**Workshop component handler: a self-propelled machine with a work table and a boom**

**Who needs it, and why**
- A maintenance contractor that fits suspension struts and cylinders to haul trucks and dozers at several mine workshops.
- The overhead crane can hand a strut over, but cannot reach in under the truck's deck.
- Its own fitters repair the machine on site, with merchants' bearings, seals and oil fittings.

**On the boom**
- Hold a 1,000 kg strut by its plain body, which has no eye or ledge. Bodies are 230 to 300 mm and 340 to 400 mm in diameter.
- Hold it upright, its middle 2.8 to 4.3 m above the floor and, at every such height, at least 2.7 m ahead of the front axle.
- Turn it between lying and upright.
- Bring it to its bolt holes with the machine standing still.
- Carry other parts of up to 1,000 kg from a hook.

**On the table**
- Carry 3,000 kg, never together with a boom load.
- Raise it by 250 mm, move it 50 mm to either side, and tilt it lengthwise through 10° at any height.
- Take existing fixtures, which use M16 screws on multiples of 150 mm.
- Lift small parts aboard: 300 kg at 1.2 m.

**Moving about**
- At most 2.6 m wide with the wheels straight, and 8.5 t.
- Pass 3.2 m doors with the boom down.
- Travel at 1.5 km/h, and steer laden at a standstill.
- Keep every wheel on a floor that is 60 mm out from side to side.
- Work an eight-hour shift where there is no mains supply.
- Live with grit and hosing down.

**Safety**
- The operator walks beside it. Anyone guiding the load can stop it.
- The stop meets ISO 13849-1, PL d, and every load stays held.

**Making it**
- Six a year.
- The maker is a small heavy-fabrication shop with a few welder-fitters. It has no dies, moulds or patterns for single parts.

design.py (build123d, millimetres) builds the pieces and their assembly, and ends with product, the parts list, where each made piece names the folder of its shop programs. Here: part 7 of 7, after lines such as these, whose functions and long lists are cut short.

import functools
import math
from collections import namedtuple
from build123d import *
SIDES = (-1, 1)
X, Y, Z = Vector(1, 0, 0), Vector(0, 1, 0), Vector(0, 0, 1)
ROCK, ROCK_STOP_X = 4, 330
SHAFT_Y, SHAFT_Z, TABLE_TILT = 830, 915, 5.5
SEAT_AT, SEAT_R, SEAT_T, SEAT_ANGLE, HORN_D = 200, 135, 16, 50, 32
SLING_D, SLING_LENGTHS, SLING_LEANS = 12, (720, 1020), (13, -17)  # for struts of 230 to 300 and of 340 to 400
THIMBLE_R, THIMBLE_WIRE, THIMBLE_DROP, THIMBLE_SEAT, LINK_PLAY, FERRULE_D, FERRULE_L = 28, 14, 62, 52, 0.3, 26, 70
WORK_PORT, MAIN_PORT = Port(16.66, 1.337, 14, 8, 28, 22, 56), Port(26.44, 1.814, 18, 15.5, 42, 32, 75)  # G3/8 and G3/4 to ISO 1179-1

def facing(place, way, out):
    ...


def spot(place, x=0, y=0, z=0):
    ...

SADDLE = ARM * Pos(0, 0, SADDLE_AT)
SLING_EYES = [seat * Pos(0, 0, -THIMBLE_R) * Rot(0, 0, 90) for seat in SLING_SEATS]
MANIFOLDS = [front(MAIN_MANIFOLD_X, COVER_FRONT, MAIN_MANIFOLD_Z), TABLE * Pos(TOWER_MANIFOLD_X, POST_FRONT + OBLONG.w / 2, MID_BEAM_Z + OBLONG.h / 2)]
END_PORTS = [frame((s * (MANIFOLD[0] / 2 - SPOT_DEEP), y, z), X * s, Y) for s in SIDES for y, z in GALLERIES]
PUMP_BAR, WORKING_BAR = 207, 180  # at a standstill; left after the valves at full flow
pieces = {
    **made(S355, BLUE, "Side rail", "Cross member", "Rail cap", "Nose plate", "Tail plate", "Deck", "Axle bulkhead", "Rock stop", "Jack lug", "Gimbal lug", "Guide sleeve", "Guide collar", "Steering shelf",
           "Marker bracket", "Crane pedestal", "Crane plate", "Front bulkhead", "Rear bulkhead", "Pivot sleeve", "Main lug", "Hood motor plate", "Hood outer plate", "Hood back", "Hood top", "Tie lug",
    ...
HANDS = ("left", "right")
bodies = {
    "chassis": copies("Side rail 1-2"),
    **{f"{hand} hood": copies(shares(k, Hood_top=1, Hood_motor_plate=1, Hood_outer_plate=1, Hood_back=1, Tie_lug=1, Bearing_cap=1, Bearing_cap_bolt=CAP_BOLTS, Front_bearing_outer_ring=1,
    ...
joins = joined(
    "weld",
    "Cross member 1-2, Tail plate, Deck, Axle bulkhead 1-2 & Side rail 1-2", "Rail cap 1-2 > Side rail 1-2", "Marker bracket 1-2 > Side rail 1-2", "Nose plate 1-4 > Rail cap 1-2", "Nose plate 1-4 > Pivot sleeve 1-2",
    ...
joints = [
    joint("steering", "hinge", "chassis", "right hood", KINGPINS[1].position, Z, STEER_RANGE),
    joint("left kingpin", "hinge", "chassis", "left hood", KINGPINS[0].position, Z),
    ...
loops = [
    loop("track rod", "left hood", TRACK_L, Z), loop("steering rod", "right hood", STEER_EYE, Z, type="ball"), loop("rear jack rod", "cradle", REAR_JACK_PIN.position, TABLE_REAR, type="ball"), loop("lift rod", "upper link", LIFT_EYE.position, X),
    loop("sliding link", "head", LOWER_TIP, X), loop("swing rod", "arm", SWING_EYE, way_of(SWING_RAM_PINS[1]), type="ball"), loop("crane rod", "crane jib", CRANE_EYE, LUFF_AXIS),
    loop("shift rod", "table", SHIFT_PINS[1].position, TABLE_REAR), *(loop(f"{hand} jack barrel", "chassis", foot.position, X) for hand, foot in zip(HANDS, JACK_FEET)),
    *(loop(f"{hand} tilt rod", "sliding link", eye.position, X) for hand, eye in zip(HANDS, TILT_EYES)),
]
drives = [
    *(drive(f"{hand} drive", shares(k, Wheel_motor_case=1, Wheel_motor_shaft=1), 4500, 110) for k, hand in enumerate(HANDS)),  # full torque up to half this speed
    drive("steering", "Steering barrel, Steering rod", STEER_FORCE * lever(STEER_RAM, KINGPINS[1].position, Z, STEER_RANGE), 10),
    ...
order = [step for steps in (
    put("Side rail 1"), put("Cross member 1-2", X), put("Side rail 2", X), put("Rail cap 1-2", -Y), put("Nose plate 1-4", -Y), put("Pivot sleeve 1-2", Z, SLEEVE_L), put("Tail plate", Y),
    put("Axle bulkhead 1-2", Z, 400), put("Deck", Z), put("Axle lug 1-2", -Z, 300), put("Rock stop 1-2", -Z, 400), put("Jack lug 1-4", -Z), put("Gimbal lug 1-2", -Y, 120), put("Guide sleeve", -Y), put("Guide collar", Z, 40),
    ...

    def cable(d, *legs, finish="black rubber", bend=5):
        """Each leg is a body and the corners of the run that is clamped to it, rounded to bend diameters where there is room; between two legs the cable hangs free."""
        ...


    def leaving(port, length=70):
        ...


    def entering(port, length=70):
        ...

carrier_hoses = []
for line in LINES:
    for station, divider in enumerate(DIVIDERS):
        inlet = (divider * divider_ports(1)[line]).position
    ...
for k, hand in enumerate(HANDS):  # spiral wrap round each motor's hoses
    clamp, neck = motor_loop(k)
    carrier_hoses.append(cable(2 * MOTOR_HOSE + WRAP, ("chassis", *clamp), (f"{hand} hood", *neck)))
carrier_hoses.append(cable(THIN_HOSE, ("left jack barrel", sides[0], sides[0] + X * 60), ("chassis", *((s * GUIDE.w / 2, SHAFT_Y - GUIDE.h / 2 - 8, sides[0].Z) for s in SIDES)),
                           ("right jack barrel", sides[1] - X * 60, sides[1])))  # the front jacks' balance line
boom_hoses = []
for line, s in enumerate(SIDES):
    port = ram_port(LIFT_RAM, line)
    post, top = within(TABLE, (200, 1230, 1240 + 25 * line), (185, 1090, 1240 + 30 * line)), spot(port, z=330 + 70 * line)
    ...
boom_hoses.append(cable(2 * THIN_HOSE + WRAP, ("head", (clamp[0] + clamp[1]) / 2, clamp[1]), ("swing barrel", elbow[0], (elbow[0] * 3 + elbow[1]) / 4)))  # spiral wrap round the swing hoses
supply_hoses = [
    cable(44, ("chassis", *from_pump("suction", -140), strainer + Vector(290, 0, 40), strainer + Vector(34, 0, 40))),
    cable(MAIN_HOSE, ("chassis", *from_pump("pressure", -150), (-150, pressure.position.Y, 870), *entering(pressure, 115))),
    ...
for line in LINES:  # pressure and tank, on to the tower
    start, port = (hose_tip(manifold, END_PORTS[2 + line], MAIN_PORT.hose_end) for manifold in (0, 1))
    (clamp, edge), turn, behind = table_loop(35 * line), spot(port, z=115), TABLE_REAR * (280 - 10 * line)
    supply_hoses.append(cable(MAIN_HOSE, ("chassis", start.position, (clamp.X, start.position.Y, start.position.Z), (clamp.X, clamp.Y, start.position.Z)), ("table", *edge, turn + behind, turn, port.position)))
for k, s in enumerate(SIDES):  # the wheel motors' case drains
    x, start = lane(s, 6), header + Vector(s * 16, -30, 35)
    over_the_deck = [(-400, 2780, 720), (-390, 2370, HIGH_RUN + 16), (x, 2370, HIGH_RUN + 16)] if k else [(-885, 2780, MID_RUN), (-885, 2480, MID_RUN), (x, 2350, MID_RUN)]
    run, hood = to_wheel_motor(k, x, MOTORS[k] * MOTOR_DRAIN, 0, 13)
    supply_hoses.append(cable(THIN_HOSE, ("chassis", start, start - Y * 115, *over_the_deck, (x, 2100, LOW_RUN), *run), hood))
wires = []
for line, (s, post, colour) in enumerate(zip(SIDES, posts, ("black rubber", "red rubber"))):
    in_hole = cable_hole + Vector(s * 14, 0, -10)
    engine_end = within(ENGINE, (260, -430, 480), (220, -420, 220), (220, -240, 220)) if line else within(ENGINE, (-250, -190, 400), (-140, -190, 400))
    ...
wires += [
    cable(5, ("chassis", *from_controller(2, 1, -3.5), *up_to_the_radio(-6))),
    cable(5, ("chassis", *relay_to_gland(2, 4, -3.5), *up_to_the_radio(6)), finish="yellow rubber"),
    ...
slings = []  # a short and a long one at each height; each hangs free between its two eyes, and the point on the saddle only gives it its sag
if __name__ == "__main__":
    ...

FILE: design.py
    for left in (0, 1, 4, 5):
        ends = [facing(SLING_EYES[k], -1, THIMBLE_DROP + FERRULE_L) for k in (left, left + 2)]
        half, rope = (ends[1].position - ends[0].position).length / 2, SLING_LENGTHS[left % 2] - 2 * (THIMBLE_R - THIMBLE_WIRE / 2 + THIMBLE_DROP + FERRULE_L)
        low = (ends[0].position + ends[1].position) / 2 - Z * math.sqrt(2 * (rope / math.pi) ** 2 - half**2)
        slings.append(cable(SLING_D, (f"sling eye {left + 1}", *leaving(ends[0], 10)), ("saddle", low - X * 10, low + X * 10), (f"sling eye {left + 3}", *entering(ends[1], 10)), finish="zinc steel"))

    # Supply, all 12 V from the 95 Ah battery through its isolator; the engine's 60 A alternator charges it:
    #   starter, 200 A, and emergency pump, 140 A: own cables from the 250 A fuse
    #   valve rail, 10 A: 20 A fuse > stop board (15 A fuse, relays K1 and K2 in series) > controller > two looms on the carrier's valves, and on to the crane's;
    #     tower cable > junction box > two looms on the tower's valves. Each valve has its own driver, 2.4 A a solenoid; the controller works four at most at a time.
    #   logic rail, 7.5 A: 20 A fuse > stop board (10 A fuse) > controller > safety relay with dump valve and fuel solenoid, radio receiver, engine start, pump pressure, marker lamps, deck inclinometer > level switch and the three jacks' transducers;
    #     tower cable > junction box > work lamp, pressure and temperature sensors, the transducers of the lift and of each tilt cylinder, boom inclinometer > head inclinometer and telescope transducer
    # Stop: two channels run in series through both contacts of the box's button, the stations at each front corner and on the arm, and the radio's two relays, to the safety relay.
    #   The radio's relays stay closed only while the receiver hears both the transmitter and the guide's stop-only hand unit.
    #   Each has its own lead to the relay's terminals, and none passes through the controller.
    #   Its first two contacts hold K1 and K2, and its third the pump's dump valve and the engine's fuel solenoid. Any stop opens all three: the valves centre, the pump's oil goes to tank and the engine stops;
    #   the counterbalance valves hold every cylinder, and the springs set the wheel brakes. Nothing starts again until the reset button is pressed, and the controller refuses while the valve rail is live.
    # The load limiter weighs by both chambers of the lift and the tilt cylinders, with the three inclinometers, the jacks' and the telescope's lengths; behind it stand the cylinders' reliefs.
    # Oil, 60 l/min at most in DN19 lines (3.5 m/s): tank > pump > carrier manifold > tower manifold, back through cooler and filter. The pump's block has the 230 bar relief, the dump valve,
    #   their own line to the filter, and a check valve for each pump. The cases of pump and wheel motors drain straight to the tank.
    #   The controller sets the pump to 20 bar at rest, and otherwise to what the working axis needs: full travel takes 30 l/min at about 70 bar, 3.5 kW.
    #   Carrier stations: travel, table lift, table tilt, side shift, steering; tower stations: saddle roll, telescope, arm swing, head tilt, boom lift.
    #   The flow divider, with its orifice, shares travel between left and right. The front jacks, tied by their shaft, are teed together, and the balance line joins their piston chambers
    #   behind the counterbalance valves, so that they always carry alike; should it burst, its orifices let the table down at 5 mm/s.
    #   To lift, the controller works the rear jack in step with the front ones. It stops the lift 29 above the bottom and 10 below the top, which leaves 10 degrees of tilt at every height.
    #   The crane has its own valves.
    # A cable with several cores is drawn as one; its plugs, the runs' clamps and the inserts that seal several cables in one gland are left out
    cables = supply_hoses + carrier_hoses + boom_hoses + wires + slings

    PAYLOAD, TABLE_LOAD = 1000, 3000

    product = {
        "name": "Self-propelled hydraulic component handler with work table and boom",
        "yearly": 6,
        "pieces": pieces, "bodies": bodies, "joins": joins, "joints": joints, "loops": loops, "drives": drives,
        "stops": [{"joint": "axle rock", "at": -s * ROCK, "between": ["Axle plate-1", f"Rock stop-{k}"]} for k, s in enumerate(SIDES, 1)],
        "rolls": {"along": [0, -1, 0], "wheels": [[f"{hand} {name}", f"{piece}-{k}"] for name, piece in (("drive", "Tyre"), ("rear hub", "Rear wheel")) for k, hand in enumerate(HANDS, 1)]},
        "tools": [{"on": "Saddle seat-1", "at": tuple(spot(SADDLE, z=SEAT_AT + SEAT_R)), "payload_kg": PAYLOAD}],
        "carries": [{"on": ["Saddle seat-1"], "newtons": 9.81 * PAYLOAD}, {"on": ["Table top-1"], "newtons": 9.81 * TABLE_LOAD}],
        "cables": cables,
        "order": order,
        "show": [
            {"move": {"boom lift": -30, "telescope": -450, "table tilt": TABLE_TILT, "table lift": -60, "head tilt": 0}, "seconds": 1.5},
            {"move": {"telescope": 300, "side shift": 50, "arm swing": -15, "head tilt": 40}, "seconds": 1.2},
            {"move": {"boom lift": -10, "head tilt": 40, "table lift": 180, "table tilt": TABLE_TILT, "telescope": -200, "saddle roll": 80, "side shift": -40}, "seconds": 1.3},
            {"move": {"roll": -500, "hook attachment": 500, "steering": 25, "arm swing": 25, "crane slew": -60, "crane luff": 55}, "seconds": 1.2},
            {"move": {name: 0 for name in ("roll", "hook attachment", *(d["joint"] for d in drives[2:]))}, "seconds": 1.5},
        ],
        "spec": {"grams": 7_600_000, "volts": 12,
                 "flows": [{"of": "oil", "bar": PUMP_BAR, "in": tuple(spot(MANIFOLDS[0] * END_PORTS[0], z=MAIN_PORT.hose_end - 2)), "out": tuple(spot(MANIFOLDS[0] * END_PORTS[2], z=MAIN_PORT.hose_end - 2)), "bore": MAIN_PORT.bore}]},
    }
